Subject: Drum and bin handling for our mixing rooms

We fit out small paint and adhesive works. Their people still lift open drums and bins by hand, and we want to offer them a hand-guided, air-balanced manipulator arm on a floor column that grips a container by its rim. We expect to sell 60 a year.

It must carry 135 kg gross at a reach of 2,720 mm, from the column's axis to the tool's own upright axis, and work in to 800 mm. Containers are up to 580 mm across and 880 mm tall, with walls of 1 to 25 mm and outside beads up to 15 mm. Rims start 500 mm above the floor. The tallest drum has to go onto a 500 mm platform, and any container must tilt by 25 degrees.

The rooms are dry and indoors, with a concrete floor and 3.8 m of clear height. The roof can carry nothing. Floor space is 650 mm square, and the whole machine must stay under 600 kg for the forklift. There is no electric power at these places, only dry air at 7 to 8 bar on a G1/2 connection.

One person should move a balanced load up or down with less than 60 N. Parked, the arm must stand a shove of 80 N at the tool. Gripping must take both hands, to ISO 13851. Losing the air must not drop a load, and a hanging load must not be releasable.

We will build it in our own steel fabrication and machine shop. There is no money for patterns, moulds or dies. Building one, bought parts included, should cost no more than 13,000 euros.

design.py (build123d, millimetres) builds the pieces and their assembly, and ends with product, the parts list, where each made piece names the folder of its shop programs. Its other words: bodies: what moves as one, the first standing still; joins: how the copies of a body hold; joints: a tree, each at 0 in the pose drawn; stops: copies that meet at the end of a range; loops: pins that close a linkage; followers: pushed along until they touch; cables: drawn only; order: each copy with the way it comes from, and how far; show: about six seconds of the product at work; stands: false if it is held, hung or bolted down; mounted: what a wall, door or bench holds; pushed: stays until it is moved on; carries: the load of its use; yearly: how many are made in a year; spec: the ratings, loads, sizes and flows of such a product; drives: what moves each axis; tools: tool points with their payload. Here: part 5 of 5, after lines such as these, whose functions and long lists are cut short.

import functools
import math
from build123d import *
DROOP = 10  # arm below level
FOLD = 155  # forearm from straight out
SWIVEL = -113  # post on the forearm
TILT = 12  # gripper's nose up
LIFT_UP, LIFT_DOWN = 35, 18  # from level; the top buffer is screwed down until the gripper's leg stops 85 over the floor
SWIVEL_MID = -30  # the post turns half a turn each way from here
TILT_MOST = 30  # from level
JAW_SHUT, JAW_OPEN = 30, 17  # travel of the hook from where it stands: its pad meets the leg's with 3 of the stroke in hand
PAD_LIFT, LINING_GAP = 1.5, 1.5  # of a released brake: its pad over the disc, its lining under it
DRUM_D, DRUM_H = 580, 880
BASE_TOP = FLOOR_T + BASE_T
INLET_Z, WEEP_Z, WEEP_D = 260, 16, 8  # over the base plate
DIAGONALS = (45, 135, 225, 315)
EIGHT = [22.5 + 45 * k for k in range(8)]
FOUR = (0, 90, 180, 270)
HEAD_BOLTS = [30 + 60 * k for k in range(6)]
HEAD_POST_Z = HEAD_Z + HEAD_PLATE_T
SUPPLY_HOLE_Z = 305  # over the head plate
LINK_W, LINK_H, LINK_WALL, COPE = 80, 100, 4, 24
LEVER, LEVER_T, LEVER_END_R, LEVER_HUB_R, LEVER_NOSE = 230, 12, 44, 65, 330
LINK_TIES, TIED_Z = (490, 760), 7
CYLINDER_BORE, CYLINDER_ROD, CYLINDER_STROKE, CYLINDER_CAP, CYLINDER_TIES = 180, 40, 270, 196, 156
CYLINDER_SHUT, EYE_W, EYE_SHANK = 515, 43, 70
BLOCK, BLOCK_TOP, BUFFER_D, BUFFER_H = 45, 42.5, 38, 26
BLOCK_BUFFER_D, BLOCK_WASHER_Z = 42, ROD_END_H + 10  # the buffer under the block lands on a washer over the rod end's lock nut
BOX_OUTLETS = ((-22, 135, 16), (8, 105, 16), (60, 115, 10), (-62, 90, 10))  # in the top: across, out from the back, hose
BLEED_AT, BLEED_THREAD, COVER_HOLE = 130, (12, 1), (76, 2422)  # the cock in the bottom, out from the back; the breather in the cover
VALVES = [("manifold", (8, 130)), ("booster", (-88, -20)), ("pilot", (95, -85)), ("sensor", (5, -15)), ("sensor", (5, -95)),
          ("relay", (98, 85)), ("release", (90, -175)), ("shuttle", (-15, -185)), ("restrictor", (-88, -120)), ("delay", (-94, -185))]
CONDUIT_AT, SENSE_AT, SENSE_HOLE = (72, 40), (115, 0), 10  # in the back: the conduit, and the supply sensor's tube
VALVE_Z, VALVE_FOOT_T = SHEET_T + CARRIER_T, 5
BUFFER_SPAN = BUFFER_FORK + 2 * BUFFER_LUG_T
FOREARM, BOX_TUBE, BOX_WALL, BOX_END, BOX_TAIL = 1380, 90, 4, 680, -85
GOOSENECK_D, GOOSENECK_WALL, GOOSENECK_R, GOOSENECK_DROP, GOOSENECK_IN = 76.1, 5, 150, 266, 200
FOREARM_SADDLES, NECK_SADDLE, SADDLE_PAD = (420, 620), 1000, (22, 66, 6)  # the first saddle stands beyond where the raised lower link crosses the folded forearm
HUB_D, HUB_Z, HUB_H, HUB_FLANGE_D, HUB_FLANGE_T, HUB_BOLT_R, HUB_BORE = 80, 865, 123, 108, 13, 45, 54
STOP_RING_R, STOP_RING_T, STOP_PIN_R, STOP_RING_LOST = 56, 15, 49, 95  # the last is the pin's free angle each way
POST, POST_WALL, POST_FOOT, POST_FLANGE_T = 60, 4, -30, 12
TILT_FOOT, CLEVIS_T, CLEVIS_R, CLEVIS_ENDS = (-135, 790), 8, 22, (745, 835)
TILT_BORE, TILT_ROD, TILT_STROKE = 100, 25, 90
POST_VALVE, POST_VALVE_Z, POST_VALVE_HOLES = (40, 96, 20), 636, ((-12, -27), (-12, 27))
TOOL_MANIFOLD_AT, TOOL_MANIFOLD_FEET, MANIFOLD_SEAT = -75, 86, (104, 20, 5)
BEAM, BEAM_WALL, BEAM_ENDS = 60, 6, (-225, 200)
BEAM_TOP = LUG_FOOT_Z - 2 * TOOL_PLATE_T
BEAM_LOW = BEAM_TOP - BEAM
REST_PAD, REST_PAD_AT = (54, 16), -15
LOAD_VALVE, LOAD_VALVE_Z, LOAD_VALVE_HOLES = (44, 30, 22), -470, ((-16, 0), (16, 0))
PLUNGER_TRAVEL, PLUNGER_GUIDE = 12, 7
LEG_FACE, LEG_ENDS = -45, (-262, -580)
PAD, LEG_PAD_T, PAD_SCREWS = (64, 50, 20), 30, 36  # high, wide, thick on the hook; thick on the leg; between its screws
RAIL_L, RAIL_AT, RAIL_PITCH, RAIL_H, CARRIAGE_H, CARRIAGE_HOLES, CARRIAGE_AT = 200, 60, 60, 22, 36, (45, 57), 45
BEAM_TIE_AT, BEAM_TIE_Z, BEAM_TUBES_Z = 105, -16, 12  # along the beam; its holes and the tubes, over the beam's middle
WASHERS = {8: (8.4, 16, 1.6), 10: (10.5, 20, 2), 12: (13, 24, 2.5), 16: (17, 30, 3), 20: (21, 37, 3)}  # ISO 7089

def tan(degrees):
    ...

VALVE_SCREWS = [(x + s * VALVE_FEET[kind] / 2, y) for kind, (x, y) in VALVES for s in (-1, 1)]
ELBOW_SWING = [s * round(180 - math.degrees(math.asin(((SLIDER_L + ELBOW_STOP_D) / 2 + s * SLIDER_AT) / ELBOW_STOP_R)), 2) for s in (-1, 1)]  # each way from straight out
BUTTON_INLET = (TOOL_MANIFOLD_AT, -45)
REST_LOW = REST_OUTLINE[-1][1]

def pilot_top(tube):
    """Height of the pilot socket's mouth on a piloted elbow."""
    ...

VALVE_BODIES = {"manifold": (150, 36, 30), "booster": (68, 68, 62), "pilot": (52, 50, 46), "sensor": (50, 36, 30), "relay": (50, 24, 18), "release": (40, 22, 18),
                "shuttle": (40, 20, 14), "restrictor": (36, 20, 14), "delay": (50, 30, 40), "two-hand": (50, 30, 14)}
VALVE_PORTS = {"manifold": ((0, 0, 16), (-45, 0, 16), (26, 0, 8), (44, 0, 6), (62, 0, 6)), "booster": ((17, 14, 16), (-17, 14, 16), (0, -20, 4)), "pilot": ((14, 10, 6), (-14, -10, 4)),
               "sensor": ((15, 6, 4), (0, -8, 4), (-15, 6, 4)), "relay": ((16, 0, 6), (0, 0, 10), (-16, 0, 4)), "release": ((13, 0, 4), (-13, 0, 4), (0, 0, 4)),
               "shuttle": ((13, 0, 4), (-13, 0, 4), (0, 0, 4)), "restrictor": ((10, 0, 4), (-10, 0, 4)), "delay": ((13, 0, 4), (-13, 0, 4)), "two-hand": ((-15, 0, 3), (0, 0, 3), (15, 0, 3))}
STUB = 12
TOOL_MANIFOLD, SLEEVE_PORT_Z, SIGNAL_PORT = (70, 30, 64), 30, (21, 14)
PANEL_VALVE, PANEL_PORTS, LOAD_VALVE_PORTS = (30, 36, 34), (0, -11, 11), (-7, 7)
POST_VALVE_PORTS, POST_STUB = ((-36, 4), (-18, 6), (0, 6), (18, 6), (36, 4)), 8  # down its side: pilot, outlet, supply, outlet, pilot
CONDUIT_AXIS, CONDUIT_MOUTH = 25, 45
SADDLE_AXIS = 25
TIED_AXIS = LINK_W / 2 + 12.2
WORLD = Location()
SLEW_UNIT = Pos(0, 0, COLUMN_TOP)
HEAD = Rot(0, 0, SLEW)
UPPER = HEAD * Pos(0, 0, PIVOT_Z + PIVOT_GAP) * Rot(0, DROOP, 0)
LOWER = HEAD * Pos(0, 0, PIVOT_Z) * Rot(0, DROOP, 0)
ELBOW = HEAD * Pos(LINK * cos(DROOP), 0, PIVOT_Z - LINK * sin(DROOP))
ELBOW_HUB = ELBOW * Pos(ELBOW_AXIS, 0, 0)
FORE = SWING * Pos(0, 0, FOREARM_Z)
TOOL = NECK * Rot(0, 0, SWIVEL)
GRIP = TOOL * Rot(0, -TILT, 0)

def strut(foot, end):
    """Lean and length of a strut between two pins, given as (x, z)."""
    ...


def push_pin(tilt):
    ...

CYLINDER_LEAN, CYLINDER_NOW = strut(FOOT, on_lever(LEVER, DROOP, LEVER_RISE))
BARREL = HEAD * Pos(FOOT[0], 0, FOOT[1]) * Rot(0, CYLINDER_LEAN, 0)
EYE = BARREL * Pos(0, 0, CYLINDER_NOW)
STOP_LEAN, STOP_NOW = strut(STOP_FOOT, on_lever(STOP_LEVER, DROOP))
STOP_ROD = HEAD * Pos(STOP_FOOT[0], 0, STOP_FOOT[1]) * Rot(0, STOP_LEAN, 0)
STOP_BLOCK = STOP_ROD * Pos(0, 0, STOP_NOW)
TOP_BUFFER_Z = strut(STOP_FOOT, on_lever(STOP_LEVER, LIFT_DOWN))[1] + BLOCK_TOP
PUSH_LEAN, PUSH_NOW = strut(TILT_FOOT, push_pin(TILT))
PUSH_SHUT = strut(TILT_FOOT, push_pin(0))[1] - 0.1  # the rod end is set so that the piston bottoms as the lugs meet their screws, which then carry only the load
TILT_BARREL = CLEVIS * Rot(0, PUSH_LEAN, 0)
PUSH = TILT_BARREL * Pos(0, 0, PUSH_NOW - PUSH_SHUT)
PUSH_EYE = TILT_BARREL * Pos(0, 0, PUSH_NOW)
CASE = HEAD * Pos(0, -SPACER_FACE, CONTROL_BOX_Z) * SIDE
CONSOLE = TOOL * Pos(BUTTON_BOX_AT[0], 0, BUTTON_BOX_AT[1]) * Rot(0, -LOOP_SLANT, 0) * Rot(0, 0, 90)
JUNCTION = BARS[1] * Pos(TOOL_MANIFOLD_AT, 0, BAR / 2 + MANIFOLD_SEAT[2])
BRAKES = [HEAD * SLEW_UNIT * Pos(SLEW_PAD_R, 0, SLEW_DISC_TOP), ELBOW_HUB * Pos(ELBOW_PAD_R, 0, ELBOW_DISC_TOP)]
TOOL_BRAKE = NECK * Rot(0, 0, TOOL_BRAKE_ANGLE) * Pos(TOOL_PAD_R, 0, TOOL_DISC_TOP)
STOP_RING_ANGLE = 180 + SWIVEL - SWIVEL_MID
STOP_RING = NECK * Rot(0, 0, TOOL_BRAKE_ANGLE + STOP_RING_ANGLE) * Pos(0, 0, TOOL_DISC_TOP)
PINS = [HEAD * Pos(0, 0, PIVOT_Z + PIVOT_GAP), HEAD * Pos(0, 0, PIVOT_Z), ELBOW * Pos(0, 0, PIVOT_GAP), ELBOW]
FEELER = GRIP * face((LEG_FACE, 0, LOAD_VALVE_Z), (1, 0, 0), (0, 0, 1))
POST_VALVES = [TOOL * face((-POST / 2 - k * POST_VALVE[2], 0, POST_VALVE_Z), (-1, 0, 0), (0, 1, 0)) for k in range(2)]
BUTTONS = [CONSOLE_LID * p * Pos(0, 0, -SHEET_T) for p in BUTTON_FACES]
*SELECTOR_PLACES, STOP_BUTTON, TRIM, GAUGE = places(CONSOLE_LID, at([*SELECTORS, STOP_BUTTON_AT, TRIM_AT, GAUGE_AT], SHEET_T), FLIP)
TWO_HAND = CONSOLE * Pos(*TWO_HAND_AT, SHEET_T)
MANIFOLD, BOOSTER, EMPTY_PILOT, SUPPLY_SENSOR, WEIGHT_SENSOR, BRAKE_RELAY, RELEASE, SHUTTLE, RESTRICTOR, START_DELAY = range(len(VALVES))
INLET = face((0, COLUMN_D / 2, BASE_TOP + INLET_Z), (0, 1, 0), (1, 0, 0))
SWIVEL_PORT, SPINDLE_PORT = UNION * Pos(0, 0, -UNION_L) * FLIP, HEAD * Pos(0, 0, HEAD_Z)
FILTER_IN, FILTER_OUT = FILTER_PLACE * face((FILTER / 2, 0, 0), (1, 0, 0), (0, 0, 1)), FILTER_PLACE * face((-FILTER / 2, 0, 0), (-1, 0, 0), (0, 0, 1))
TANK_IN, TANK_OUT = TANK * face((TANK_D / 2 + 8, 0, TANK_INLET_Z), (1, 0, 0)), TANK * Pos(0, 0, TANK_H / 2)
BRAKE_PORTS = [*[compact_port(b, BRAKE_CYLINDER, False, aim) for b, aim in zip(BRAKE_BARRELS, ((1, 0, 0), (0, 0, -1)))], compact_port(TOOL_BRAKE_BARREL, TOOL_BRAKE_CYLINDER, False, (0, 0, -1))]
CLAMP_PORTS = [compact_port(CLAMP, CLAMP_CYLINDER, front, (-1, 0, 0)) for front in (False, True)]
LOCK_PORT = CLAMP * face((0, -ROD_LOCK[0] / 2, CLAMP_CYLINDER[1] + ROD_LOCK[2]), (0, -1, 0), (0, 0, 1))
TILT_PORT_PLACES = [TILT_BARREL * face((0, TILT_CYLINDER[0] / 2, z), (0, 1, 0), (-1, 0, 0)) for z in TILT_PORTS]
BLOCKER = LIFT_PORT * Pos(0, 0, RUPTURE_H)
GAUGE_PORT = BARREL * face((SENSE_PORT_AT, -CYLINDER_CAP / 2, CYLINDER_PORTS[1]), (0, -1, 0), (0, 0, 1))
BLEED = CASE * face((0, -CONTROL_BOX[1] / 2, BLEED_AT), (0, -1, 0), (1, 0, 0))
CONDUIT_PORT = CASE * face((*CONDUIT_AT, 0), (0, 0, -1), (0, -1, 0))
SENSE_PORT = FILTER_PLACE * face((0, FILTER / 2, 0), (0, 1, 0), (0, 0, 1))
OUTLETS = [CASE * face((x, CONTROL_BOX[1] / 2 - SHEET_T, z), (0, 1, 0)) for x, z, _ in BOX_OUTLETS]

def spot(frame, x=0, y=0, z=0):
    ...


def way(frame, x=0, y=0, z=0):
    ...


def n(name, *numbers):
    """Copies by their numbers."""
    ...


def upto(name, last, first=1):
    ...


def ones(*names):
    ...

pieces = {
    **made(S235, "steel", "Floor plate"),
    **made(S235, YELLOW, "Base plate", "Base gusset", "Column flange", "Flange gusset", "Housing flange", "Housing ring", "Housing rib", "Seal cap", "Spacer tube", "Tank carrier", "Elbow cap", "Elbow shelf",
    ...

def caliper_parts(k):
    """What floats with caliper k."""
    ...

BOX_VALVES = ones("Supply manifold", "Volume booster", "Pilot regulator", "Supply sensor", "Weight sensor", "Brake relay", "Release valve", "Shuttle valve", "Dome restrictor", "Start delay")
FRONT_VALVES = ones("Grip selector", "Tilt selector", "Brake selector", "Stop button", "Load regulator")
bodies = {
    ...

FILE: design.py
    "tilt barrel": ["Tilt cylinder-1", *upto("Tilt elbow", 2)],
    "push rod": [*ones("Tilt rod", "Tilt rod nut", "Push rod"), "Rod end-2", "Rod lock nut-4"],
    "gripper": [*ones("Lug foot", "Beam plate", "Beam", "Beam tie", "Jaw back", "Leg plate", "Guide tab", "Rest arm", "Rest pad", "Load valve", "Clamp plate", "Clamp cylinder", "Clamp check valve", "Rail"),
                "Rod end ball-2", *n("Signal elbow", 2, 3), *upto("Nose screw", 3),
                *[c for name in ("Tilt lug", "Tilt pin", "Push spacer", "Beam cap", "Jaw plate", "Leg pad", "Rest pad screw", "Load valve screw", "Nose plate") for c in upto(name, 2)],
                *[c for name in ("Tilt washer", "Tilt pin screw", "Gripper bolt", "Pad screw", "Tab screw", "Rest screw", "Clamp screw", "Rail screw") for c in upto(name, 4)]],
    "hook": [*ones("Hook", "Hook pad", "Slide plate", "Carriage", "Clamp rod", "Rod coupler", "Clamp stud"), *upto("Stud nut", 2), *n("Pad screw", 5, 6), *upto("Slide screw", 4)],
    "plunger": ones("Load plunger"),
    "slew caliper": caliper_parts(1),
    "elbow caliper": caliper_parts(2),
    "tool caliper": [*ones("Tool caliper", "Tool brake lining", "Tool lining screw", "Tool lining nut", "Tool brake cylinder", "Signal elbow"), *upto("Guide sleeve", 12, 9), *upto("Tool brake screw", 4)],
    "slew pad": ones("Brake pad", "Brake pad screw", "Brake rod"),
    "elbow pad": ["Brake pad-2", "Brake pad screw-2", "Brake rod-2"],
    "tool pad": ones("Tool brake pad", "Tool pad screw", "Tool brake rod"),
}


def joined(how, firsts, seconds):
    """Each of the first copies to each of the second."""
    return [[a, b, how] for a in firsts for b in seconds]


# Welds are MAG, made in jigs before painting; the slew and elbow spindles are welded to both faces of their flanges.
# Every screw and nut but the anchors, the cover screws and the adjusters, which have lock nuts, is set with medium-strength threadlocker.
joins = [
    *joined("weld", ones("Base plate", "Column flange"), ones("Column")), *joined("weld", upto("Base gusset", 4), ones("Base plate", "Column")), *joined("weld", upto("Flange gusset", 4), ones("Column flange", "Column")),
    *joined("weld", ones("Housing flange", "Housing ring"), ones("Slew housing")), *joined("weld", upto("Housing rib", 4), ones("Slew housing", "Housing flange", "Housing ring")),
    *joined("press", [*upto("Slew cup", 2), "Swivel cap-1"], ones("Slew housing")), ["Slew seal-1", "Seal cap-1", "press"], ["Union housing-1", "Union grommet-1", "press"],
    *joined("press", upto("Slew cone", 2), ones("Slew spindle")), ["Spindle flange-1", "Slew spindle-1", "weld"],
    *joined("weld", ones("Head plate", "Head flange"), ones("Head post")), *joined("weld", upto("Cylinder lug", 2), ones("Head plate", "Head post")), *joined("weld", [*upto("Cheek", 2), *upto("Stop lug", 2)], ["Head flange-2"]),
    *joined("weld", n("Pivot boss", 1, 3), ones("Upper arm")), *joined("weld", n("Pivot boss", 2, 4), ones("Lower link")), *joined("weld", upto("Lever plate", 2), ones("Upper arm", "Pivot boss")),
    *[[f"Pivot bearing outer-{k}", f"Pivot boss-{(k + 1) // 2}", "press"] for k in range(1, 9)],
    ["Top buffer-1", "Stop rod-1", "press"], ["Block buffer-1", "Stop block-1", "glue"], ["Buffer washer-2", "Rod lock nut-1", "rests"],
    *joined("tie", upto("Cable tie", 2), ones("Post")), ["Beam tie-1", "Beam-1", "tie"], *joined("tie", upto("Conduit tie", 2), ones("Lower link")),
    *joined("weld", upto("Elbow plate", 2), ones("Elbow housing", "Elbow shelf")), ["Elbow shelf-1", "Elbow housing-1", "weld"], *joined("press", [*upto("Elbow cup", 2), *ones("Elbow seal", "Elbow cap")], ones("Elbow housing")),
    *joined("weld", upto("Buffer lug", 2), ["Elbow plate-2"]), ["Elbow stop pin-1", "Elbow flange-1", "press"],
    ["Elbow flange-1", "Elbow spindle-1", "weld"], *joined("press", upto("Elbow cone", 2), ones("Elbow spindle")),
    *joined("weld", ones("Forearm plate", "Tail cap", "Forearm end plate", "Forearm bulkhead"), ones("Forearm tube")), *joined("weld", upto("Forearm gusset", 4), ones("Forearm plate", "Forearm tube")),
    *joined("weld", ones("Forearm end plate", "Forearm bulkhead", "Stiffener", "Saddle pad", "Brake bracket"), ones("Gooseneck")), ["Stiffener-1", "Forearm end plate-1", "weld"], ["Tool spindle-1", "Brake bracket-1", "weld"],
    *joined("weld", ones("Swivel stop lug"), ones("Brake bracket", "Tool spindle")), ["Stiffener plug-1", "Stiffener-1", "press"], *joined("press", upto("Tool cone", 2), ones("Tool spindle")),
    *joined("press", [*upto("Tool cup", 2), "Tool seal-1"], ones("Tool hub")),
    *joined("weld", [*ones("Post flange", "Tilt boss", "Stop tab", "Weld nut"), *upto("Clevis lug", 2), *upto("Handle arm", 2)], ones("Post")), *joined("press", upto("Tilt bush", 2), ones("Tilt boss")),
    *joined("weld", upto("Handle bar", 2), [*upto("Handle arm", 2), *upto("Handle loop", 2)]), *joined("weld", upto("Handle arm", 2), ones("Button box")),
    ["Manifold seat-1", "Handle bar-2", "weld"], *joined("press", upto("Lid nut", 4), ones("Control box")), *joined("press", upto("Lid nut", 8, 5), ones("Button box")),
    *[[f"Bar plug-{k}", f"Handle bar-{(k + 1) // 2}", "press"] for k in range(1, 5)],
    *joined("weld", upto("Tilt lug", 2), ones("Lug foot")), *joined("weld", ["Beam plate-1", *upto("Beam cap", 2), *upto("Jaw plate", 2), *upto("Nose plate", 2)], ones("Beam")),

    *joined("weld", upto("Jaw plate", 2), ones("Leg plate", "Jaw back")), *joined("weld", upto("Nose plate", 2), ones("Clamp plate")), ["Hook-1", "Slide plate-1", "weld"],
    ["Brake lining-1", "Lining screw-1", "rests"], ["Brake lining-2", "Lining screw-2", "rests"], ["Tool brake lining-1", "Tool lining screw-1", "rests"],
]


def hinge(name, on, moves, frame, axis, **more):
    return {"name": name, "type": "hinge", "on": on, "moves": moves, "at": spot(frame), "axis": way(frame, *axis), **more}


def slide(name, on, moves, frame, axis, travel, **more):
    return {**hinge(name, on, moves, frame, axis, range=[round(v, 2) for v in travel], **more), "type": "slide"}


X, Y, Z, _X, _Y, _Z = (1, 0, 0), (0, 1, 0), (0, 0, 1), (-1, 0, 0), (0, -1, 0), (0, 0, -1)
LIFT_RANGE = [DROOP - LIFT_DOWN, DROOP + LIFT_UP]
ELBOW_RANGE = [end - FOLD for end in ELBOW_SWING]
SWIVEL_RANGE = [SWIVEL_MID - SWIVEL - 180, SWIVEL_MID - SWIVEL + 180]
RING_RANGE = [STOP_RING_LOST - STOP_RING_ANGLE, 360 - STOP_RING_LOST - STOP_RING_ANGLE]
BRAKED = (("slew", "head", BRAKES[0]), ("elbow", "elbow", BRAKES[1]), ("tool", "forearm", TOOL_BRAKE))
joints = [
    hinge("slew", "column", "head", HEAD * SLEW_UNIT, Z, holds_by="hand"),
    hinge("lift", "head", "upper arm", PINS[0], _Y, range=LIFT_RANGE),  # from buffer to buffer; with the air let out, the top one gives 2.5 deg more, and with the load lost, the block's gives up to 6
    hinge("lower pivot", "head", "lower link", PINS[1], _Y),
    hinge("elbow pivot", "upper arm", "elbow", PINS[2], Y),
    hinge("cylinder foot", "head", "barrel", BARREL, Y),
    slide("cylinder stroke", "barrel", "piston", BARREL, Z, [CYLINDER_SHUT - CYLINDER_NOW, CYLINDER_SHUT + CYLINDER_STROKE - CYLINDER_NOW]),
    hinge("stop rod foot", "head", "stop rod", STOP_ROD, Y),
    slide("stop travel", "stop rod", "stop block", STOP_BLOCK, Z, [BLOCK_WASHER_Z + WASHERS[20][2] + BUFFER_H + BLOCK / 2 - STOP_NOW, TOP_BUFFER_Z - BLOCK_TOP - STOP_NOW + 0.05]),
    hinge("elbow", "elbow", "forearm", ELBOW_HUB, Z, range=ELBOW_RANGE, holds_by="hand"),  # to the slider at rest; a buffer gives up to 4 deg more
    hinge("tool swivel", "forearm", "post", TOOL * Pos(0, 0, HUB_Z + HUB_H / 2), Z, range=SWIVEL_RANGE, holds_by="hand"),
    hinge("stop ring", "forearm", "stop ring", STOP_RING, Z, range=RING_RANGE),
    hinge("tilt", "post", "gripper", TOOL, _Y, range=[-TILT, TILT_MOST - TILT]),  # nose up, the cylinder ends its stroke 1.5 deg further on
    hinge("tilt clevis", "post", "tilt barrel", TILT_BARREL, Y),
    slide("tilt stroke", "tilt barrel", "push rod", TILT_BARREL, Z, [PUSH_SHUT - PUSH_NOW, PUSH_SHUT + TILT_STROKE - PUSH_NOW]),
    slide("clamp", "gripper", "hook", GRIP * Pos(CARRIAGE_AT, 0, BEAM_LOW - RAIL_H), _X, [-JAW_OPEN, JAW_SHUT]),
    slide("load plunger", "gripper", "plunger", FEELER, _Z, [0, PLUNGER_TRAVEL], holds_by="load"),
    *[joint for name, body, frame in BRAKED for joint in (
        slide(f"{name} float", body, f"{name} caliper", frame, Z, [0, LINING_GAP], holds_by="load"),
        slide(f"{name} brake", f"{name} caliper", f"{name} pad", frame, _Z, [0, PAD_LIFT + LINING_GAP], after={f"{name} float": LINING_GAP}))],
]
loops = [{"between": pair, "at": spot(frame), "axis": way(frame, *Y)} for pair, frame in (
    (["lower link", "elbow"], PINS[3]), (["piston", "upper arm"], EYE), (["stop block", "upper arm"], STOP_BLOCK), (["push rod", "gripper"], PUSH_EYE))]


def thrust(bore, rod, bar):
    """Newtons of an air cylinder."""
    return math.pi / 4 * (bore ** 2 - rod ** 2) * bar / 10


SUPPLY_BAR, MOST_BAR, PAYLOAD = 7.5, 8, 135


def drive(joint, fixed, moving, bore, rod, lever, speed, spring=0):
    """Rated at the supply's pressure, peak at its upper limit; lever in metres, or 1 on a slide; spring: newtons of its return spring."""
    return {"joint": joint, "by": [fixed, moving], "rated": round((thrust(bore, rod, SUPPLY_BAR) - spring) * lever), "peak": round((thrust(bore, rod, MOST_BAR) - spring) * lever), "speed": speed}


def tilt_lever(angle):
    """Of the tilt cylinder about the tilt pin."""
    pin = push_pin(angle)
    return abs(TILT_FOOT[0] * pin[1] - TILT_FOOT[1] * pin[0]) / strut(TILT_FOOT, pin)[1]


# "brake": on lift and tilt, valves in the cylinders' own ports shut the air in; the clamp has that and its rod lock
drives = [
    {**drive("lift", "Cylinder barrel-1", "Cylinder rod-1", CYLINDER_BORE, CYLINDER_ROD, LEVER / 1000, 24), "brake": True},
    {**drive("tilt", "Tilt cylinder-1", "Tilt rod-1", TILT_BORE, 0, tilt_lever(TILT_MOST) / 1000, 20), "brake": True},  # its least lever, nose up
    {**drive("clamp", "Clamp cylinder-1", "Clamp rod-1", 63, 0, 1, 50), "brake": True},
    drive("slew brake", "Brake cylinder-1", "Brake rod-1", 63, 0, 1, 10, spring=60),
    drive("elbow brake", "Brake cylinder-2", "Brake rod-2", 63, 0, 1, 10, spring=60),
    drive("tool brake", "Tool brake cylinder-1", "Tool brake rod-1", 32, 0, 1, 10, spring=30),
]


def put(what, frame=None, side=Z, travel=40, **more):
    """A step of the order: what comes from that side of the frame."""
    what = [what] if isinstance(what, str) else what
    return {"put": what, **({"from": way(frame, *side), "travel": travel} if frame is not None else {}), **more}


def group(name, first, *steps):
    return {"group": name, "steps": [put(first), *steps]}


def radial(name, travel):
    return [put(f"{name}-{k + 1}", Rot(0, 0, a), X, travel) for k, a in enumerate(DIAGONALS)]


def step_in(what, frame, *moves):
    """A step of several straight moves, from its place outward."""
    return {"put": [what] if isinstance(what, str) else what, "path": [[round(b - a, 2) for a, b in zip(spot(frame), spot(frame, *move))] for move in moves]}


def from_around(name, frame, angles, rise):
    """Fasteners on a circle: each comes in from the side, then along its axis."""
    return [step_in(f"{name}-{k + 1}", frame * Rot(0, 0, a), (0, 0, rise), (300, 0, 0)) for k, a in enumerate(angles)]


def both_sides(name, frame, first=1, count=1, travel=40):
    """The near copies, then the far ones."""
    return [put(upto(name, first + (k + 1) * count - 1, first + k * count), frame, side, travel) for k, side in enumerate((_Y, Y))]


def bearing(name, k, frame, side, travel):
    return put([f"{name} cup-{k}", f"{name} cone-{k}"], frame, side, travel)


def pivot_bearings(k):
    rings = [[f"Pivot bearing {ring}-{c}" for ring in ("outer", "inner")] for c in (2 * k - 1, 2 * k)]
    return [put(rings[0], HEAD, _Y), put(f"Bearing spacer-{k}", HEAD, Y, 110), put(rings[1], HEAD, Y)]


def pinned(k, side):
    return [put(n("Support ring", 2 * k - 1, 2 * k), HEAD, side, 130), put(f"Pivot pin-{k}", HEAD, _Y, 160), *both_sides("Pin washer", HEAD, 2 * k - 1), *both_sides("Pin screw", HEAD, 2 * k - 1)]


def brake(k):
    frame = BRAKES[k - 1]
    return [group(f"pad {k}", f"Brake pad-{k}", put(f"Brake pad screw-{k}", frame)),
            group(f"brake cylinder {k}", [f"Brake cylinder-{k}", f"Brake rod-{k}"], put(f"@pad {k}", frame, _Z), put(f"Brake elbow-{k}", frame, Y, 20)),
            group(f"brake {k}", f"Caliper-{k}", put(f"Lining screw-{k}", frame, _Z, 30), put(f"Lining nut-{k}", frame, _Z, 20), put(f"Brake lining-{k}", frame, Z, 80),
                  put(upto("Guide sleeve", 4 * k, 4 * k - 3), frame), put(f"Caliper carrier-{k}", frame), put(f"@brake cylinder {k}", frame, Z, 60), put(upto("Brake screw", 4 * k, 4 * k - 3), frame, Z, 100)),
            put(f"@brake {k}", frame, X, 150), put(upto("Caliper screw", 2 * k, 2 * k - 1), frame)]


order = [
    group("column", "Base plate-1", put("Column-1", WORLD), *radial("Base gusset", 250), put("Column flange-1", WORLD), *radial("Flange gusset", 70), put("Inlet valve-1", WORLD, Y)),
    group("slew housing", "Slew housing-1", put("Housing flange-1", WORLD, _Z), put("Housing ring-1", WORLD), *radial("Housing rib", 70)),
    group("slew spindle", "Slew spindle-1", put("Spindle flange-1", WORLD), put("Supply fitting-2", WORLD)),
    group("seal cap", "Seal cap-1", put("Slew seal-1", WORLD)),
    group("swivel cap", "Swivel cap-1", put("Union grommet-1", WORLD)),
    group("slew unit", "@slew housing", put("Grease nipple-1", WORLD, Y), put(upto("Slew levelling nut", 4), WORLD), put(upto("Slew levelling screw", 4), WORLD, Z, 70), bearing("Slew", 1, WORLD, Z, 60),
          put("Slew disc-1", WORLD), put(upto("Slew stop bolt", 2), WORLD), put(upto("Slew stop nut", 2), WORLD, _Z), put("@seal cap", WORLD), put(upto("Seal cap screw", 8), WORLD), put("@slew spindle", WORLD, Z, 290),
          bearing("Slew", 2, WORLD, _Z, 90), put("Slew nut-1", WORLD, _Z, 60), put(ones("Union rotor", "Union housing"), WORLD, _Z), put("@swivel cap", WORLD, _Z, 100), put("Supply fitting-1", WORLD, _Z)),
    group("head post", "Head plate-1", put("Head post-1", HEAD), put(upto("Cylinder lug", 2), HEAD, _X, 200), put("Head flange-1", HEAD)),
    group("cheeks", "Head flange-2", put(upto("Stop lug", 2), HEAD), put(upto("Cheek", 2), HEAD)),
    group("lower link", "Lower link-1", put("Pivot boss-2", LOWER, _X), put("Pivot boss-4", LOWER, X), *pivot_bearings(2), *pivot_bearings(4)),
    group("upper arm", "Upper arm-1", put("Pivot boss-1", UPPER, _X), put("Pivot boss-3", UPPER, X), *both_sides("Lever plate", HEAD), *pivot_bearings(1), *pivot_bearings(3)),
    group("elbow spindle", "Elbow spindle-1", put("Elbow flange-1", WORLD, _Z), put("Elbow stop pin-1", WORLD), put("Elbow disc-1", WORLD, Z, 160), put(upto("Elbow disc screw", 4), WORLD)),
    group("elbow", "Elbow housing-1", put("Elbow shelf-1", HEAD, X), *both_sides("Elbow plate", HEAD), put(upto("Buffer lug", 2), HEAD, Y), put("Grease nipple-2", HEAD, X, 50), bearing("Elbow", 2, WORLD, _Z, 60), put("Elbow seal-1", WORLD, _Z),
          put("@elbow spindle", WORLD, _Z, 150), bearing("Elbow", 1, WORLD, Z, 70), put("Elbow nut-1", WORLD), put("Elbow cap-1", WORLD),
          put("Buffer slider-1", HEAD, Y, 70), put(upto("Elbow buffer", 2), HEAD, Y, 70), put("Buffer pin-1", HEAD, X, BUFFER_SPAN + 10),
          *[put(f"{name}-{k}", HEAD, side) for k, side in ((7, _X), (8, X)) for name in ("Tilt washer", "Tilt pin screw")]),
    group("stop block", "Stop block-1", put("Block buffer-1", STOP_ROD, _Z), *both_sides("Block trunnion", HEAD)),
    group("stop rod", "Stop rod-1", put("Rod lock nut-1", STOP_ROD, _Z, 50), put(ones("Rod end", "Rod end ball"), STOP_ROD, _Z), put("Buffer washer-2", STOP_ROD, Z, 330), put("@stop block", STOP_ROD, Z, 230), put("Top buffer-1", STOP_ROD, Z, 90),
          put("Buffer washer-1", STOP_ROD, Z, 60), put("Rod lock nut-2", STOP_ROD, Z, 60), put("Rod lock nut-3", STOP_ROD, Z, 50)),
    group("cylinder", [*ones("Cylinder rear cap", "Cylinder front cap", "Cylinder barrel", "Cylinder rod"), *upto("Cylinder tie rod", 4)], put("Rod nut-1", BARREL, Z, 60), put(ones("Rod eye", "Rod eye ball"), BARREL, Z, 50),
          put(ones("Rupture valve", "Sense elbow", "Silencer elbow"), BARREL, _Y), put("Blocking valve-1", BARREL, _Y), put("Silencer-1", BARREL, Z, 20)),
    group("hub", "Tool hub-1", bearing("Tool", 1, WORLD, Z, 50), put("Tool seal-1", WORLD), put("Tool disc-1", WORLD), put(upto("Tool disc screw", 4), WORLD),
          put("Swivel stop screw-1", WORLD), put("Swivel stop nut-1", WORLD, _Z, 20), put("Stop ring-1", WORLD)),
    group("tool caliper", "Tool caliper-1", put("Tool lining screw-1", WORLD, _Z, 30), put("Tool lining nut-1", WORLD, _Z, 20), put("Tool brake lining-1", WORLD, Z, 70)),
    group("tool pad", "Tool brake pad-1", put("Tool pad screw-1", WORLD)),
    group("tool brake cylinder", ones("Tool brake cylinder", "Tool brake rod"), put("@tool pad", WORLD, _Z), put("Signal elbow-1", TOOL_BRAKE, Y, 20)),
    group("gooseneck", "Gooseneck-1", put("Forearm end plate-1", FORE, _X, 230), put("Forearm bulkhead-1", FORE, _X)),
    group("forearm", "Forearm tube-1", put("Tail cap-1", FORE, _X, 70), put("Forearm plate-1", WORLD), put(n("Forearm gusset", 1, 2), FORE, Y), put(n("Forearm gusset", 3, 4), FORE, _Y),
          put("@gooseneck", FORE, X, 240), put("Stiffener-1", FORE, _Z, 200), put("Saddle pad-1", FORE, _Y), put("Brake bracket-1", WORLD, _Z), put("Tool spindle-1", WORLD, _Z), put("Swivel stop lug-1", TOOL_BRAKE, X),
          step_in("Stiffener plug-1", FORE, (0, 0, -10), (-60, 0, 0)),
          put("@hub", WORLD, _Z, 140), bearing("Tool", 2, WORLD, _Z, 50), put("Tool nut-1", WORLD, _Z), put("@tool caliper", TOOL_BRAKE, X, 60), put(upto("Guide sleeve", 12, 9), WORLD),
          put("@tool brake cylinder", WORLD, Z, 56), put(upto("Tool brake screw", 4), WORLD, Z, 85),
          put(upto("Conduit saddle", 5, 3), FORE, _Y), put(upto("Saddle screw", 10, 5), FORE, _Y), put(upto("Forearm levelling nut", 4), WORLD, _Z), put(upto("Forearm levelling screw", 4), WORLD, _Z)),
    group("button lid", "Button lid-1", *[step_in(f"Grip button-{k}", CONSOLE, (x, 0, 0), (0, 0, -90)) for k, x in ((1, 20), (2, -20))], put(FRONT_VALVES, CONSOLE, _Z, 100),
          put("Bezel nut-1", CONSOLE, _X), put("Bezel nut-2", CONSOLE, X), put(upto("Bezel nut", 7, 3), CONSOLE), put(ones("Stop knob", "Load gauge"), CONSOLE), put("Gauge fitting-1", CONSOLE, _Z, 90)),
    group("tilt cylinder", ones("Tilt cylinder", "Tilt rod"), put("Tilt rod nut-1", PUSH), put(upto("Tilt elbow", 2), PUSH, Y)),
    group("push rod", "Push rod-1", put("Rod lock nut-4", PUSH, Z, 50), put(["Rod end-2", "Rod end ball-2"], PUSH)),
    group("button box", "Button box-1", step_in(n("Lid nut", 5, 6), CONSOLE, (10, 0, 0), (0, 0, 80)), step_in(n("Lid nut", 7, 8), CONSOLE, (-10, 0, 0), (0, 0, 80))),
    group("post", "Post-1", put("Weld nut-1", TOOL, X), put("Post flange-1", WORLD), put("Tilt boss-1", TOOL, Y, 80), put("Stop tab-1", TOOL, _X), *both_sides("Clevis lug", TOOL), put("Handle arm-1", TOOL, _X), put("Handle arm-2", TOOL, _X),
          put("Handle bar-1", WORLD, _Z), put("Handle bar-2", WORLD), put("Manifold seat-1", WORLD), put("@button box", CONSOLE), put(upto("Handle loop", 2), TOOL, _X),
          *both_sides("Tilt bush", TOOL), put(n("Bar plug", 1, 3), TOOL, _Y), put(n("Bar plug", 2, 4), TOOL, Y), put("Peg nut-1", TOOL, X), put("Hose peg-1", TOOL, X), put(upto("Tilt stop nut", 2), WORLD), put(upto("Tilt stop screw", 2), WORLD, Z, 50),
          put("Tool manifold-1", WORLD), put(upto("Manifold screw", 2), WORLD), put("Button box grommet-1", CONSOLE, Z, 10),
          put("Two-hand block-1", CONSOLE, Z, 90), put(upto("Block screw", 2), CONSOLE, Z, 90), put(upto("Block nut", 2), CONSOLE, _Z, 10), put("@button lid", CONSOLE, Z, 90), put(n("Lid screw", 5, 6), CONSOLE, _X, 20), put(n("Lid screw", 7, 8), CONSOLE, X, 20),
          put("Post angle-1", TOOL, X), put(upto("Angle screw", 2), TOOL, X), put("Clamp valve-1", TOOL, _X), put("Tilt valve-1", TOOL, _X), put(upto("Post valve screw", 2), TOOL, _X, 60),
          put("@tilt cylinder", TILT_BARREL, X, 150), put("Clevis pin-1", TOOL, _Y, 100), *both_sides("Tilt washer", TOOL, 5), *both_sides("Tilt pin screw", TOOL, 5),
          put("@push rod", PUSH, Z, 320), put(upto("Cable tie", 2), in_place="tied")),
    group("tilt bracket", "Lug foot-1", put(upto("Tilt lug", 2), GRIP)),
    group("hook", "Slide plate-1", put("Hook-1", GRIP, _Z), put("Hook pad-1", GRIP, _X), put(n("Pad screw", 5, 6), GRIP, _X), put("Clamp stud-1", GRIP, X), put("Stud nut-1", GRIP, X, 60), put("Stud nut-2", GRIP, X), put("Rod coupler-1", GRIP, X)),
    group("rest arm", "Rest arm-1", put("Rest pad-1", GRIP, _Z), put(upto("Rest pad screw", 2), GRIP, _Z)),
    group("gripper", "Beam-1", put("Beam cap-1", GRIP, _X), put("Beam cap-2", GRIP, X), put("Beam plate-1", GRIP), *both_sides("Jaw plate", GRIP), put("Leg plate-1", GRIP, X, 80), put("Jaw back-1", GRIP, _X, 160), *both_sides("Nose plate", GRIP), put("Clamp plate-1", GRIP, X),
          step_in(ones("Rail", "Carriage"), GRIP, (0, 0, -125), (60, 0, 0), (0, 150, 0)), put(n("Rail screw", 1, 4), GRIP, _Z, 480),
          put(n("Rail screw", 2, 3), GRIP, _Z, 480, aside={"Carriage-1": [75 * v for v in way(GRIP, *_X)]}),
          put(upto("Leg pad", 2), GRIP, X, 70), put(upto("Pad screw", 4), GRIP, X, 70), put(ones("Load valve", "Load plunger"), GRIP, X), put(upto("Load valve screw", 2), GRIP, X),
          step_in("@hook", GRIP, (0, 0, -100), (0, 150, 0)), put(upto("Slide screw", 4), GRIP, _Z, 460),
          put("@rest arm", GRIP, _X, 260), put(upto("Rest screw", 4), GRIP, _Y), put(ones("Clamp cylinder", "Clamp rod"), GRIP, X, 90),
          put(upto("Clamp screw", 4), GRIP, X, 120), put(["Clamp check valve-1", *n("Signal elbow", 2, 3)], GRIP, _Z), put("Guide tab-1", GRIP, _Y), put([*upto("Tab screw", 4), *upto("Nose screw", 3)], GRIP, _Y),
          put("Beam tie-1", in_place="tied")),
    group("valves", "Valve plate-1", put(BOX_VALVES, CASE), put(upto("Valve screw", len(VALVE_SCREWS)), CASE, Z, 90)),
    group("control box", "Control box-1", put(n("Lid nut", 1, 2), HEAD, X, 10), put(n("Lid nut", 3, 4), HEAD, _X, 10), put([*upto("Hose grommet", 2), *upto("Tube grommet", 2)], WORLD, Z, 10),
          put("Pilot grommet-1", CASE, Z, 170), put("Conduit elbow-1", CASE, _Z), put("Conduit nut-1", CASE, Z, 170)),
    group("air set", "Tank carrier-1", put("Air tank-1", HEAD, Y), put(upto("Tank screw", 4), HEAD, Y, 20), put("Tank drain-1", WORLD, _Z), put("Tank fitting-1", WORLD), put(ones("Check valve", "Safety valve"), HEAD, X),
          put(ones("Filter regulator", "Regulator knob"), HEAD, _Y), put(upto("Filter screw", 2), HEAD, Y), put("Filter elbow-1", HEAD, X), put("Filter elbow-2", HEAD, _X, 20), put("Sense elbow-2", HEAD, Y)),

    put("Floor plate-1"), put(upto("Anchor stud", 8), WORLD), put("@column", WORLD, Z, 100), put(upto("Base levelling nut", 4), WORLD), put(upto("Base levelling screw", 4), WORLD, Z, 70),
    put(upto("Anchor washer", 8), WORLD, Z, 70), put(upto("Anchor nut", 8), WORLD, Z, 70),
    put("@slew unit", WORLD, Z, 100), *from_around("Flange bolt", WORLD, EIGHT, -70), *from_around("Flange washer", WORLD, EIGHT, 40), *from_around("Flange nut", WORLD, EIGHT, 40),
    put("@head post", WORLD), *from_around("Head bolt", HEAD, HEAD_BOLTS, 80), *brake(1),
    put("@cheeks", WORLD), put(upto("Cheek bolt", 4), WORLD, Z, 60), put(upto("Cheek nut", 4), WORLD, _Z),
    put("@lower link", LOWER, X, 160), *pinned(2, X), put("@upper arm", WORLD, Z, 300), *pinned(1, X), put("@elbow", HEAD, X, 140), *pinned(4, _X), *pinned(3, Z),
    put("@stop rod", UPPER, _X, 200), *both_sides("Trunnion screw", HEAD, 1, 4), put(upto("Stop washer", 2), HEAD, _X, 150), put("Stop bolt-1", HEAD, _Y, 90), put("Stop nut-1", HEAD, Y),
    put("@cylinder", HEAD, _X, 200), put("Foot pin-1", HEAD, _Y, 80), *both_sides("Pin washer", HEAD, 9), *both_sides("Pin screw", HEAD, 9),
    put(upto("Eye spacer", 2), HEAD, _X, 80), put("Lever pin-1", HEAD, _Y, 120), *both_sides("Lever washer", HEAD), *both_sides("Pin screw", HEAD, 11),
    *both_sides("Cover standoff", HEAD, 1, 4), *both_sides("Cheek cover", HEAD), *both_sides("Cover screw", HEAD, 1, 4),
    *brake(2), put(upto("Conduit saddle", 2), HEAD, _Y), put(upto("Saddle screw", 4), HEAD, _Y), put(upto("Conduit tie", 2), in_place="tied"),
    put("@forearm", WORLD, _Z), put(upto("Forearm bolt", 6), WORLD, _Z), put("@post", WORLD, _Z), *from_around("Post bolt", TOOL, FOUR, -30),
    put("@tilt bracket", GRIP, _Z, 110), put("Tilt pin-1", GRIP, _Y, 100), put(upto("Push spacer", 2), GRIP, _X, 90), put("Tilt pin-2", GRIP, _Y, 100),
    *both_sides("Tilt washer", GRIP), *both_sides("Tilt washer", GRIP, 3), *both_sides("Tilt pin screw", GRIP), *both_sides("Tilt pin screw", GRIP, 3), put("@gripper", GRIP, _Z), 
    *[step_in(n("Gripper bolt", k, k + 2), GRIP, (0, 0, 30), (0, y, 0)) for k, y in ((1, -200), (2, 200))],
    *[step_in(f"Spacer tube-{k}", HEAD, (0, 0, 14), (0, y, 0)) for k, y in ((1, -100), (2, 100))], put("Hose gland-1", HEAD, X, 120), *both_sides("Spacer sleeve", HEAD, 1, 4, 60),
    put("@air set", HEAD, Y, 120), put(upto("Carrier bolt", 4), HEAD, Y, 70), put("@control box", HEAD, _Y), put("@valves", HEAD, _Y, 170), put(upto("Box bolt", 4), HEAD, _Y, 70),
    put("Bleed cock-1", WORLD, _Z, 20), step_in("Bleed cock nut-1", HEAD, (0, 0, 20), (0, -60, 0)), put("Control cover-1", HEAD, _Y, 170), put(n("Lid screw", 1, 2), HEAD, _X, 12), put(n("Lid screw", 3, 4), HEAD, X, 20),
]


def piped(body, radius, *corners):
    """Stations of a hose that runs from corner to corner and bends at each with that radius."""
    points = [Vector(*c) for c in corners]
    legs = [(b - a).normalized() for a, b in zip(points, points[1:])]
    stations = [(points[0], legs[0])]
    for corner, before, after in zip(points[1:], legs, legs[1:]):
        run = radius * tan(before.get_angle(after) / 2)
        stations += [(corner - before * run, before), (corner + after * run, after)]
    return [[body, [round(v, 1) for v in p], [round(v, 3) for v in d]] for p, d in [*stations, (points[-1], legs[-1])]]


def passing(body, frame, *stations):
    """Stations of a hose as (place, direction)."""
    return [[body, spot(frame, *p), way(frame, *d)] for p, d in stations]


def hose(d, *stretches):
    return {"d": d, "finish": "black rubber", "through": [station for stretch in stretches for station in stretch]}


def path(frame, *points):
    return [spot(frame, *p) for p in points]


def port(valve, k, z=None):
    """A push-in port of one of VALVES: in its socket, or z from the back of the box."""
    kind, (x, y) = VALVES[valve]
    u, v, _ = VALVE_PORTS[kind][k]
    return spot(CASE, x + u, y + v, z or VALVE_Z + VALVE_BODIES[kind][2] + 4)


def arch(d, start, end, z):
    """A hose between two ports in the control box."""
    return hose(d, piped("head", 3.3 * d, port(*start), port(*start, z), port(*end, z), port(*end)))


def socket(fitting, tube, out=0):
    """In the mouth of a push-in elbow, or so far out in front of it."""
    return spot(fitting, tube + 12 + out, 0, tube + 8)


def coiled(radius, pitch, z, halves):
    """Stations of a hose that winds up the column from z, half a turn from each to the next."""
    return passing("column", WORLD, *[((s * radius, 0, z + k * pitch / 2), (0, s * 2 * math.pi * radius, pitch)) for k in range(halves + 1) for s in [(-1) ** k]])


def from_conduit(tube, end, z):
    """One of the conduit's tubes, from its mouth in the control box to a port."""
    u, v, d = CONDUIT_TUBES[tube]
    return hose(d, piped("head", 3.3 * d, *path(CASE, *[(CONDUIT_AT[0] + u, CONDUIT_AT[1] + v, h) for h in (-12, z)]), port(*end, z), port(*end)))


def panel_port(frame, k):
    """A 3 mm port under a panel valve: in its socket, and out from it. A grip button's tube then turns down to the others."""
    y, z = PANEL_PORTS[k], -PANEL_VALVE[2]
    return path(frame, (0, y, z + 6), (0, y, z - 12), *([(24, y, z - 12)] if frame in BUTTONS else []))


def block_port(k):
    x, y, _ = VALVE_PORTS["two-hand"][k]
    return path(TWO_HAND, *[(x, y, VALVE_BODIES["two-hand"][2] + z) for z in (4, STUB + 10)])


def in_console(start, end):
    return hose(3, piped("post", 9, *start, *end[::-1]))


def post_port(valve, k, out):
    """From a port of the clamp valve or the tilt valve to a corner, out from the post's middle, and 110 down from the valves' middle."""
    y, z = POST_VALVE_PORTS[k][0], POST_VALVE[2] / 2
    return path(POST_VALVES[valve], (POST_VALVE[0] / 2, y, z), (out, y, z), (out, 110, z))


def pilot(fitting, tube, out):
    """In the pilot socket of a piloted elbow, and so far out over it."""
    return path(fitting, *[(0, 0, pilot_top(tube) + z) for z in (-6, out)])


IN, OUT, PILOT = range(3)
CLAMP_VALVE, TILT_VALVE = range(2)
LIFT_OUTLET, TANK_OUTLET, BRAKE_OUTLET, SIGNAL_OUTLET = OUTLETS
CONDUIT_TUBES = {"supply": (0, -5, 8), "brakes": (0, 6, 6), "loaded": (6.3, 3, 4), "release": (-6.3, 3, 4), "open": (7, -2, 4), "free": (-7, -2, 4)}  # place in its mouth, size
GRIP_SELECTOR, TILT_SELECTOR, BRAKE_SELECTOR = SELECTOR_PLACES
CONSOLE_INLET, SLEEVE_END = path(CONSOLE, (*BUTTON_INLET, -4), (*BUTTON_INLET, 18)), path(TOOL, (-70, 70, 480), (-70, 70, 455))
LINK_SIDE, FOREARM_SIDE, POST_SIDE = -LINK_W / 2 - SADDLE_AXIS, -BOX_TUBE / 2 - SADDLE_AXIS, POST / 2 + 3.2
NECK_SIDE = -GOOSENECK_D / 2 - SADDLE_PAD[2] - SADDLE_AXIS

# The machine has no electrics: its one supply is shop air, 7.5 bar (7 at least, 8 at most), 930 l/min at the full lifting speed.
#   Supply, 16 mm: lockable inlet valve, up the column, rotary union, hollow spindle, filter regulator, check valve, tank with its safety valve and drain cock, manifold.
#   Lift, 16 mm: manifold, volume booster, blocking valve and rupture valve in the port of the balance cylinder's rod side; the other side breathes through the silencer.
#     The rupture valve shuts if the tool falls faster than 0.8 m/s. The bleed cock under the box lets the cylinder down for service, through its gauge port.
#   Balance, 4 mm: the shuttle valve passes the higher of "empty" (pilot regulator, 2.9 bar) and "loaded" to the booster's dome, through the one-way restrictor, which fills it in 3 s and lets it empty freely.
#     "Loaded" is the clamp's shutting line, through the load valve and then the load regulator and gauge at the handle (5.7 bar for 135 kg): it stands only while the clamp is shut and the load's wall lies on the leg.
#     If the load is lost, the load valve vents "loaded" and the dome with it, and the arm is back on "empty" within a second.
#   Conduit: supply, 8 mm; "brakes", 6 mm; "free", "loaded", "release" and "open", 4 mm.
#   Stop and park: the stop button feeds the grip buttons and both other selectors. The brake selector gives "free", which the supply sensor passes while the mains, ahead of the check valve, are over 6.3 bar.
#     Without "free" the blocking valve is shut and the brake relay sets all three brakes from the tank.
#     The start delay in the sensor's pilot empties at once and fills in 10 s: when the air comes back, the dome stands at its balance before the blocking valve opens.
#   Grip: both buttons, two-hand block, grip selector, clamp valve. The check valve in the clamp's port and its rod lock hold it shut without air; only its opening line frees them.
#   Release: both buttons with the selector turned. The release valve vents "loaded" through its throttle in 3 s, and the weight sensor returns "open" to the clamp valve once the cylinder itself is under 3.1 bar, so never with a hanging load.
#   Tilt: its selector shifts the tilt valve while it is held; each line opens the check elbow of the other.
cables = [
    # Slack in the column lets the slew unit be lifted clear with the hose on
    hose(16, piped("column", 52, spot(INLET, 0, 0, -20), (0, 0, BASE_TOP + INLET_Z), (0, 0, 400)), coiled(55, 280, 560, 6), passing("column", SWIVEL_PORT, ((0, 0, 50), _Z), ((0, 0, 18), _Z))),
    hose(16, piped("head", 50, spot(SPINDLE_PORT, 0, 0, 18), *path(HEAD, *[(x, 0, HEAD_POST_Z + SUPPLY_HOLE_Z) for x in (0, 145)], (205, 70, 2240)), socket(FILTER_IN, 16, 50), socket(FILTER_IN, 16))),
    hose(16, piped("head", 50, socket(FILTER_OUT, 16), socket(FILTER_OUT, 16, 68), spot(TANK_IN, 0, 0, 198), spot(TANK_IN, 0, 0, 18))),
    hose(16, piped("head", 52, spot(TANK_OUT, 0, 0, 20), spot(TANK_OUT, 0, 0, 102), *path(HEAD, (-100, 100, 2522), (-100, -130, 2522), (-82, -188, 2572)), spot(TANK_OUTLET, 0, 0, 92),
                   port(MANIFOLD, 0, BOX_OUTLETS[1][1]), port(MANIFOLD, 0))),
    arch(16, (MANIFOLD, 1), (BOOSTER, IN), 135),
    hose(16, piped("head", 52, port(BOOSTER, OUT), port(BOOSTER, OUT, BOX_OUTLETS[0][1]), spot(CASE, -105, 110, BOX_OUTLETS[0][1]), spot(LIFT_OUTLET, 0, 0, -45), spot(LIFT_OUTLET, 0, 0, 12)),
         passing("head", HEAD, ((-115, -205, 2602), (-5, 3, 0))), passing("barrel", BLOCKER, ((45, 0, 24), _X), ((28, 0, 24), _X))),
    hose(4, piped("head", 25, socket(SENSE_PORT, 4), socket(SENSE_PORT, 4, 110), *path(CASE, (*SENSE_AT, -110), (*SENSE_AT, 100)), port(START_DELAY, IN, 100), port(START_DELAY, IN))),
    arch(4, (START_DELAY, OUT), (SUPPLY_SENSOR, PILOT), 100),
    from_conduit("supply", (MANIFOLD, 2), 128), arch(6, (MANIFOLD, 3), (BRAKE_RELAY, IN), 74), arch(6, (MANIFOLD, 4), (EMPTY_PILOT, IN), 134),
    arch(4, (EMPTY_PILOT, OUT), (SHUTTLE, 0), 84), from_conduit("loaded", (RELEASE, IN), 108), arch(4, (RELEASE, OUT), (SHUTTLE, 1), 58),
    arch(4, (SHUTTLE, 2), (RESTRICTOR, IN), 66), arch(4, (RESTRICTOR, OUT), (BOOSTER, PILOT), 98),
    from_conduit("release", (RELEASE, PILOT), 116), arch(4, (RELEASE, PILOT), (WEIGHT_SENSOR, IN), 72), from_conduit("open", (WEIGHT_SENSOR, OUT), 92),
    from_conduit("free", (SUPPLY_SENSOR, IN), 68), arch(4, (SUPPLY_SENSOR, OUT), (BRAKE_RELAY, PILOT), 78), from_conduit("brakes", (BRAKE_RELAY, OUT), 62),
    hose(4, piped("head", 14, port(WEIGHT_SENSOR, PILOT), port(WEIGHT_SENSOR, PILOT, BLEED_AT), *path(BLEED, (0, 0, -50), (0, 0, -4)))),
    # The blocking valve's pilot, and the cylinder's own pressure
    *[hose(4, piped("head", 14, port(*start), port(*start, z), *path(CASE, (x, 90, z)), *path(SIGNAL_OUTLET, (0, 0, -40), (0, 0, 16))), passing("head", HEAD, (top, (-5, 1, 0))), passing("barrel", *end))
      for start, z, x, top, end in (((SUPPLY_SENSOR, OUT), 84, -22, (-140, -215, 2545), (BLOCKER, ((18, 0, pilot_top(16) + 22), _X), ((0, 0, pilot_top(16)), _Z), ((0, 0, pilot_top(16) - 6), _Z))),
                                    ((WEIGHT_SENSOR, PILOT), 74, -28, (-118, -165, 2545), (GAUGE_PORT, ((60, 0, 12), _X), ((12, 0, 12), _X))))],
    hose(10, piped("head", 33, port(BRAKE_RELAY, OUT), port(BRAKE_RELAY, OUT, BOX_OUTLETS[2][1]), spot(BRAKE_OUTLET, 0, 0, -50), spot(BRAKE_OUTLET, 0, 0, 60),
                   *path(HEAD, (162, -170, 2545), (162, -170, 2085), (262, -90, 2036)), socket(BRAKE_PORTS[0], 10, 68), socket(BRAKE_PORTS[0], 10))),

    # The conduit: its loop behind the box gives the slack for the lift, that round the elbow for the elbow, that at the post for the tool swivel
    hose(24, passing("head", CONDUIT_PORT, *[((x, 0, CONDUIT_AXIS), X) for x in (CONDUIT_MOUTH - 10, 208)], ((283, -75, CONDUIT_AXIS), _Y), ((215, -149.5, CONDUIT_AXIS), (-10, -1, 0))),
         passing("lower link", LOWER, ((385, -TIED_AXIS - 6, -8), (4, 0.3, 1)), *[((x, -TIED_AXIS, TIED_Z), X) for x in (LINK_TIES[0] - 5, LINK_TIES[1] + 5)], ((1040, LINK_SIDE, 4), X), ((1062, LINK_SIDE, 4), (25, -1, 0))),
         passing("elbow", ELBOW, ((-34, -88, -15), (10, -1.5, -2.6)), ((70, -94, -40), X), ((250, -94, 15), (5, 0, 3)), ((335, 0, 80), Y), ((255, 128, 38), (-6, 4, -3.5)), ((120, 175, -50), (-1, 0, -1))),
         passing("forearm", FORE, *[((x, FOREARM_SIDE, 0), X) for x in (FOREARM_SADDLES[0] - 20, FOREARM_SADDLES[1] + 20)], *[((x, NECK_SIDE, 0), X) for x in (980, 1100)], ((1240, -45, -125), (1, 2, -5)), ((1245, 35, -320), (0, 1, -3))),
         passing("post", TOOL, ((-160, -90, 735), (-2, 0, -3))), passing("post", JUNCTION, ((0, 0, 120), _Z), ((0, 0, TOOL_MANIFOLD[2] + 12), _Z))),
    # "Brakes" leaves the conduit twice, for the elbow and for the tool swivel
    hose(10, passing("lower link", LOWER, ((960, LINK_SIDE + 3, 16), (6, 0, 1)), ((1060, LINK_SIDE + 4, 30), (8, 1, 1))), passing("elbow", ELBOW, ((-50, -48, 52), (5, 0, 1)), ((50, -44, 95), (1, 0.2, 1)), ((155, 0, 182), (2, 1, 0))),
         passing("elbow caliper", BRAKE_PORTS[1], ((40, 0, 18), _X), ((22, 0, 18), _X))),
    hose(6, passing("forearm", FORE, ((1090, NECK_SIDE, 10), (5, -1, 1)), ((1290, -85, -20), (2, 0, -1))), passing("tool caliper", BRAKE_PORTS[2], ((50, 0, 14), _X), ((13, 0, 14), _X))),
    # From the tool manifold to the post's valves: their supply, and the pilots of the tilt valve and of the clamp valve
    hose(12, piped("post", 36, *path(JUNCTION, (0, -11, SLEEVE_PORT_Z), (0, -120, SLEEVE_PORT_Z), (145, -120, SLEEVE_PORT_Z)), SLEEVE_END[0])),
    *[hose(POST_VALVE_PORTS[k][1], piped("post", 3.3 * POST_VALVE_PORTS[k][1], *post_port(valve, k, out), *SLEEVE_END))
      for valve, k, out in ((TILT_VALVE, 0, 92), (TILT_VALVE, 2, 84), (TILT_VALVE, 4, 44), (CLAMP_VALVE, 0, 80), (CLAMP_VALVE, 2, 62), (CLAMP_VALVE, 4, 44))],
    *[hose(6, piped("post", 20, *post_port(TILT_VALVE, k, 70)[:2], socket(fitting, 6, 28), socket(fitting, 6))) for k, fitting in zip((1, 3), TILT_PORT_PLACES)],
    *[hose(4, piped("tilt barrel", 13, *pilot(a, 6, out), socket(b, 6, 22), socket(b, 6, 4))) for a, b, out in ((*TILT_PORT_PLACES, 16), (*TILT_PORT_PLACES[::-1], 24))],
    # The clamp's shutting and opening lines; the second also frees the check valve and the rod lock
    *[hose(6, piped("post", 20, *post_port(CLAMP_VALVE, k, out), *path(TOOL, (u, 52, 400), (u, POST_SIDE, 310), (u, POST_SIDE, 118))),
           passing("gripper", GRIP, ((22 + u, 60, 65), (1, 2, -4)), ((26, 76 + u, -20), (1, 0, -3)), *[((x, POST_SIDE, BEAM_TOP - BEAM / 2 + BEAM_TUBES_Z + u), X) for x in (BEAM_TIE_AT - 8, BEAM_TIE_AT + 30)], ((back, 75, -180), _Z)),
           passing("gripper", fitting, ((30, 0, 14), _X), ((13, 0, 14), _X)))
      for k, out, u, back, fitting in zip((1, 3), (70, 54), (3.1, -3.1), (315, 240), CLAMP_PORTS)],
    hose(6, piped("gripper", 18, socket(LOCK_PORT, 6), socket(LOCK_PORT, 6, 32), *path(GRIP, (150, 0, -278), (238, 66, -290)), socket(CLAMP_PORTS[1], 6, 48), socket(CLAMP_PORTS[1], 6, 12))),
    hose(4, piped("gripper", 13, *pilot(CLAMP_PORTS[0], 6, 16), spot(GRIP, 262, 50, -287), socket(CLAMP_PORTS[1], 6, 22))),
    # From the load valve to the load regulator, and to the load valve from the clamp's shutting line
    *[hose(4, piped("post", 14, *start, *path(TOOL, (u, 44, 345), (u, POST_SIDE - 1, 305), (u, POST_SIDE - 1, 80))),
           passing("gripper", GRIP, ((u / 2 - 16, 58, 22), (-1, 1, -4)), ((u / 2 - 28, 52, -90), (-1, 0, -6)), ((u / 2 - 70, 44, -260), _Z), ((u / 2 - 58, 50, -400), (1, 0, -6))),
           passing("gripper", FEELER, ((x, -LOAD_VALVE[1] / 2 - 12, 8), Y), ((x, 6 - LOAD_VALVE[1] / 2, 8), Y)))
      for start, u, x in zip((path(JUNCTION, *[(SIGNAL_PORT[0], y, SIGNAL_PORT[1]) for y in (-8, -135)], (125, -135, SIGNAL_PORT[1])), post_port(CLAMP_VALVE, 1, 70)), (9, -9), LOAD_VALVE_PORTS)],
    # The button box: its sleeve, and the tubes inside it
    hose(12, piped("post", 36, *path(JUNCTION, (0, 11, SLEEVE_PORT_Z), (0, 56, SLEEVE_PORT_Z)), *path(TOOL, (-246, TOOL_MANIFOLD_AT, 345), (-146, TOOL_MANIFOLD_AT, 300), (-146, TOOL_MANIFOLD_AT, 222)),
                   *path(CONSOLE, (*BUTTON_INLET, -66), (*BUTTON_INLET, 6)))),
    *[in_console(CONSOLE_INLET, panel_port(*end)) for end in ((STOP_BUTTON, IN), (TRIM, IN), (TRIM, OUT), (BRAKE_SELECTOR, OUT), *[(s, k) for s in (GRIP_SELECTOR, TILT_SELECTOR) for k in (1, 2)])],
    *[in_console(panel_port(STOP_BUTTON, OUT), panel_port(valve, IN)) for valve in (*BUTTONS, TILT_SELECTOR, BRAKE_SELECTOR)],
    *[in_console(panel_port(button, OUT), block_port(k)) for button, k in zip(BUTTONS, (0, 2))], in_console(block_port(1), panel_port(GRIP_SELECTOR, IN)),
    in_console(panel_port(TRIM, OUT), panel_port(GAUGE, IN)),
]

LOAD_AT = spot(GRIP, LEG_FACE + LEG_PAD_T + DRUM_D / 2, 0, REST_LOW - REST_PAD[1] - DRUM_H / 2)  # the middle of the largest drum
product = {
    "name": "Pneumatic balanced manipulator",
    "yearly": 60,
    "pieces": pieces, "bodies": bodies, "joins": joins, "joints": joints, "loops": loops, "drives": drives, "order": order, "cables": cables,
    "stops": [*[{"joint": "elbow", "at": end, "between": ["Elbow stop pin-1", "Buffer slider-1"]} for end in ELBOW_RANGE],
              {"joint": "lift", "at": LIFT_RANGE[0], "between": ["Stop block-1", "Top buffer-1"]}, {"joint": "lift", "at": LIFT_RANGE[1], "between": ["Block buffer-1", "Buffer washer-2"]},
              {"joint": "tilt", "at": -TILT, "between": ["Tilt lug-1", "Tilt stop screw-1"]},
              *[{"joint": "tool swivel", "at": end, "between": ["Stop ring-1", "Swivel stop lug-1"]} for end in SWIVEL_RANGE],
              *[{"joint": "stop ring", "at": end, "between": ["Stop ring-1", "Swivel stop lug-1"]} for end in RING_RANGE],
              *[{"joint": f"{name} float", "at": end, "between": pair} for name, pairs in (
                  ("slew", (["Brake cylinder-1", "Caliper carrier-1"], ["Brake lining-1", "Slew disc-1"])), ("elbow", (["Brake cylinder-2", "Caliper carrier-2"], ["Brake lining-2", "Elbow disc-1"])),
                  ("tool", (["Tool brake cylinder-1", "Brake bracket-1"], ["Tool brake lining-1", "Tool disc-1"]))) for end, pair in zip((0, LINING_GAP), pairs)]],
    "followers": [{"joint": "stop ring", "between": ["Stop ring-1", "Swivel stop screw-1"], "pushed": True}],
    "tools": [{"on": "Leg plate-1", "at": LOAD_AT, "payload_kg": PAYLOAD}],
    "carries": [{"on": ["Leg pad-1", "Hook pad-1"], "newtons": round(PAYLOAD * 9.81)}],
    "stands": False, "mounted": ["Floor plate-1"],
    "show": [{"move": {"elbow": -95, "tool swivel": 40, "lift": 12, "clamp": -JAW_OPEN}, "seconds": 1.5},
             {"move": {"lift": -5, "tilt": -TILT}, "seconds": 0.8},
             {"move": {"clamp": JAW_SHUT - 2, "load plunger": PLUNGER_TRAVEL - 1}, "seconds": 0.4},
             {"move": {"lift": 40, "tilt": TILT_MOST - TILT}, "seconds": 1.3},
             {"move": {"slew": -80, "elbow": -200, "tool swivel": -50}, "seconds": 1.8},
             {"move": {"lift": 5, "tilt": -TILT}, "seconds": 1},
             {"move": {"clamp": -JAW_OPEN, "load plunger": 0, **{f"{name} {joint}": travel for name, _, _ in BRAKED for joint, travel in (("float", LINING_GAP), ("brake", PAD_LIFT + LINING_GAP))}}, "seconds": 0.4}],
    "spec": {"grams": 498000, "loads": [{"in": "Cylinder barrel-1", "bar": MOST_BAR}], "mates": [["Inlet valve-1", "G1/2"]],
             "flows": [{"of": "air", "bar": SUPPLY_BAR, "in": spot(SWIVEL_PORT, 0, 0, 20), "out": spot(SPINDLE_PORT, 0, 0, 20), "bore": 11}]},
}
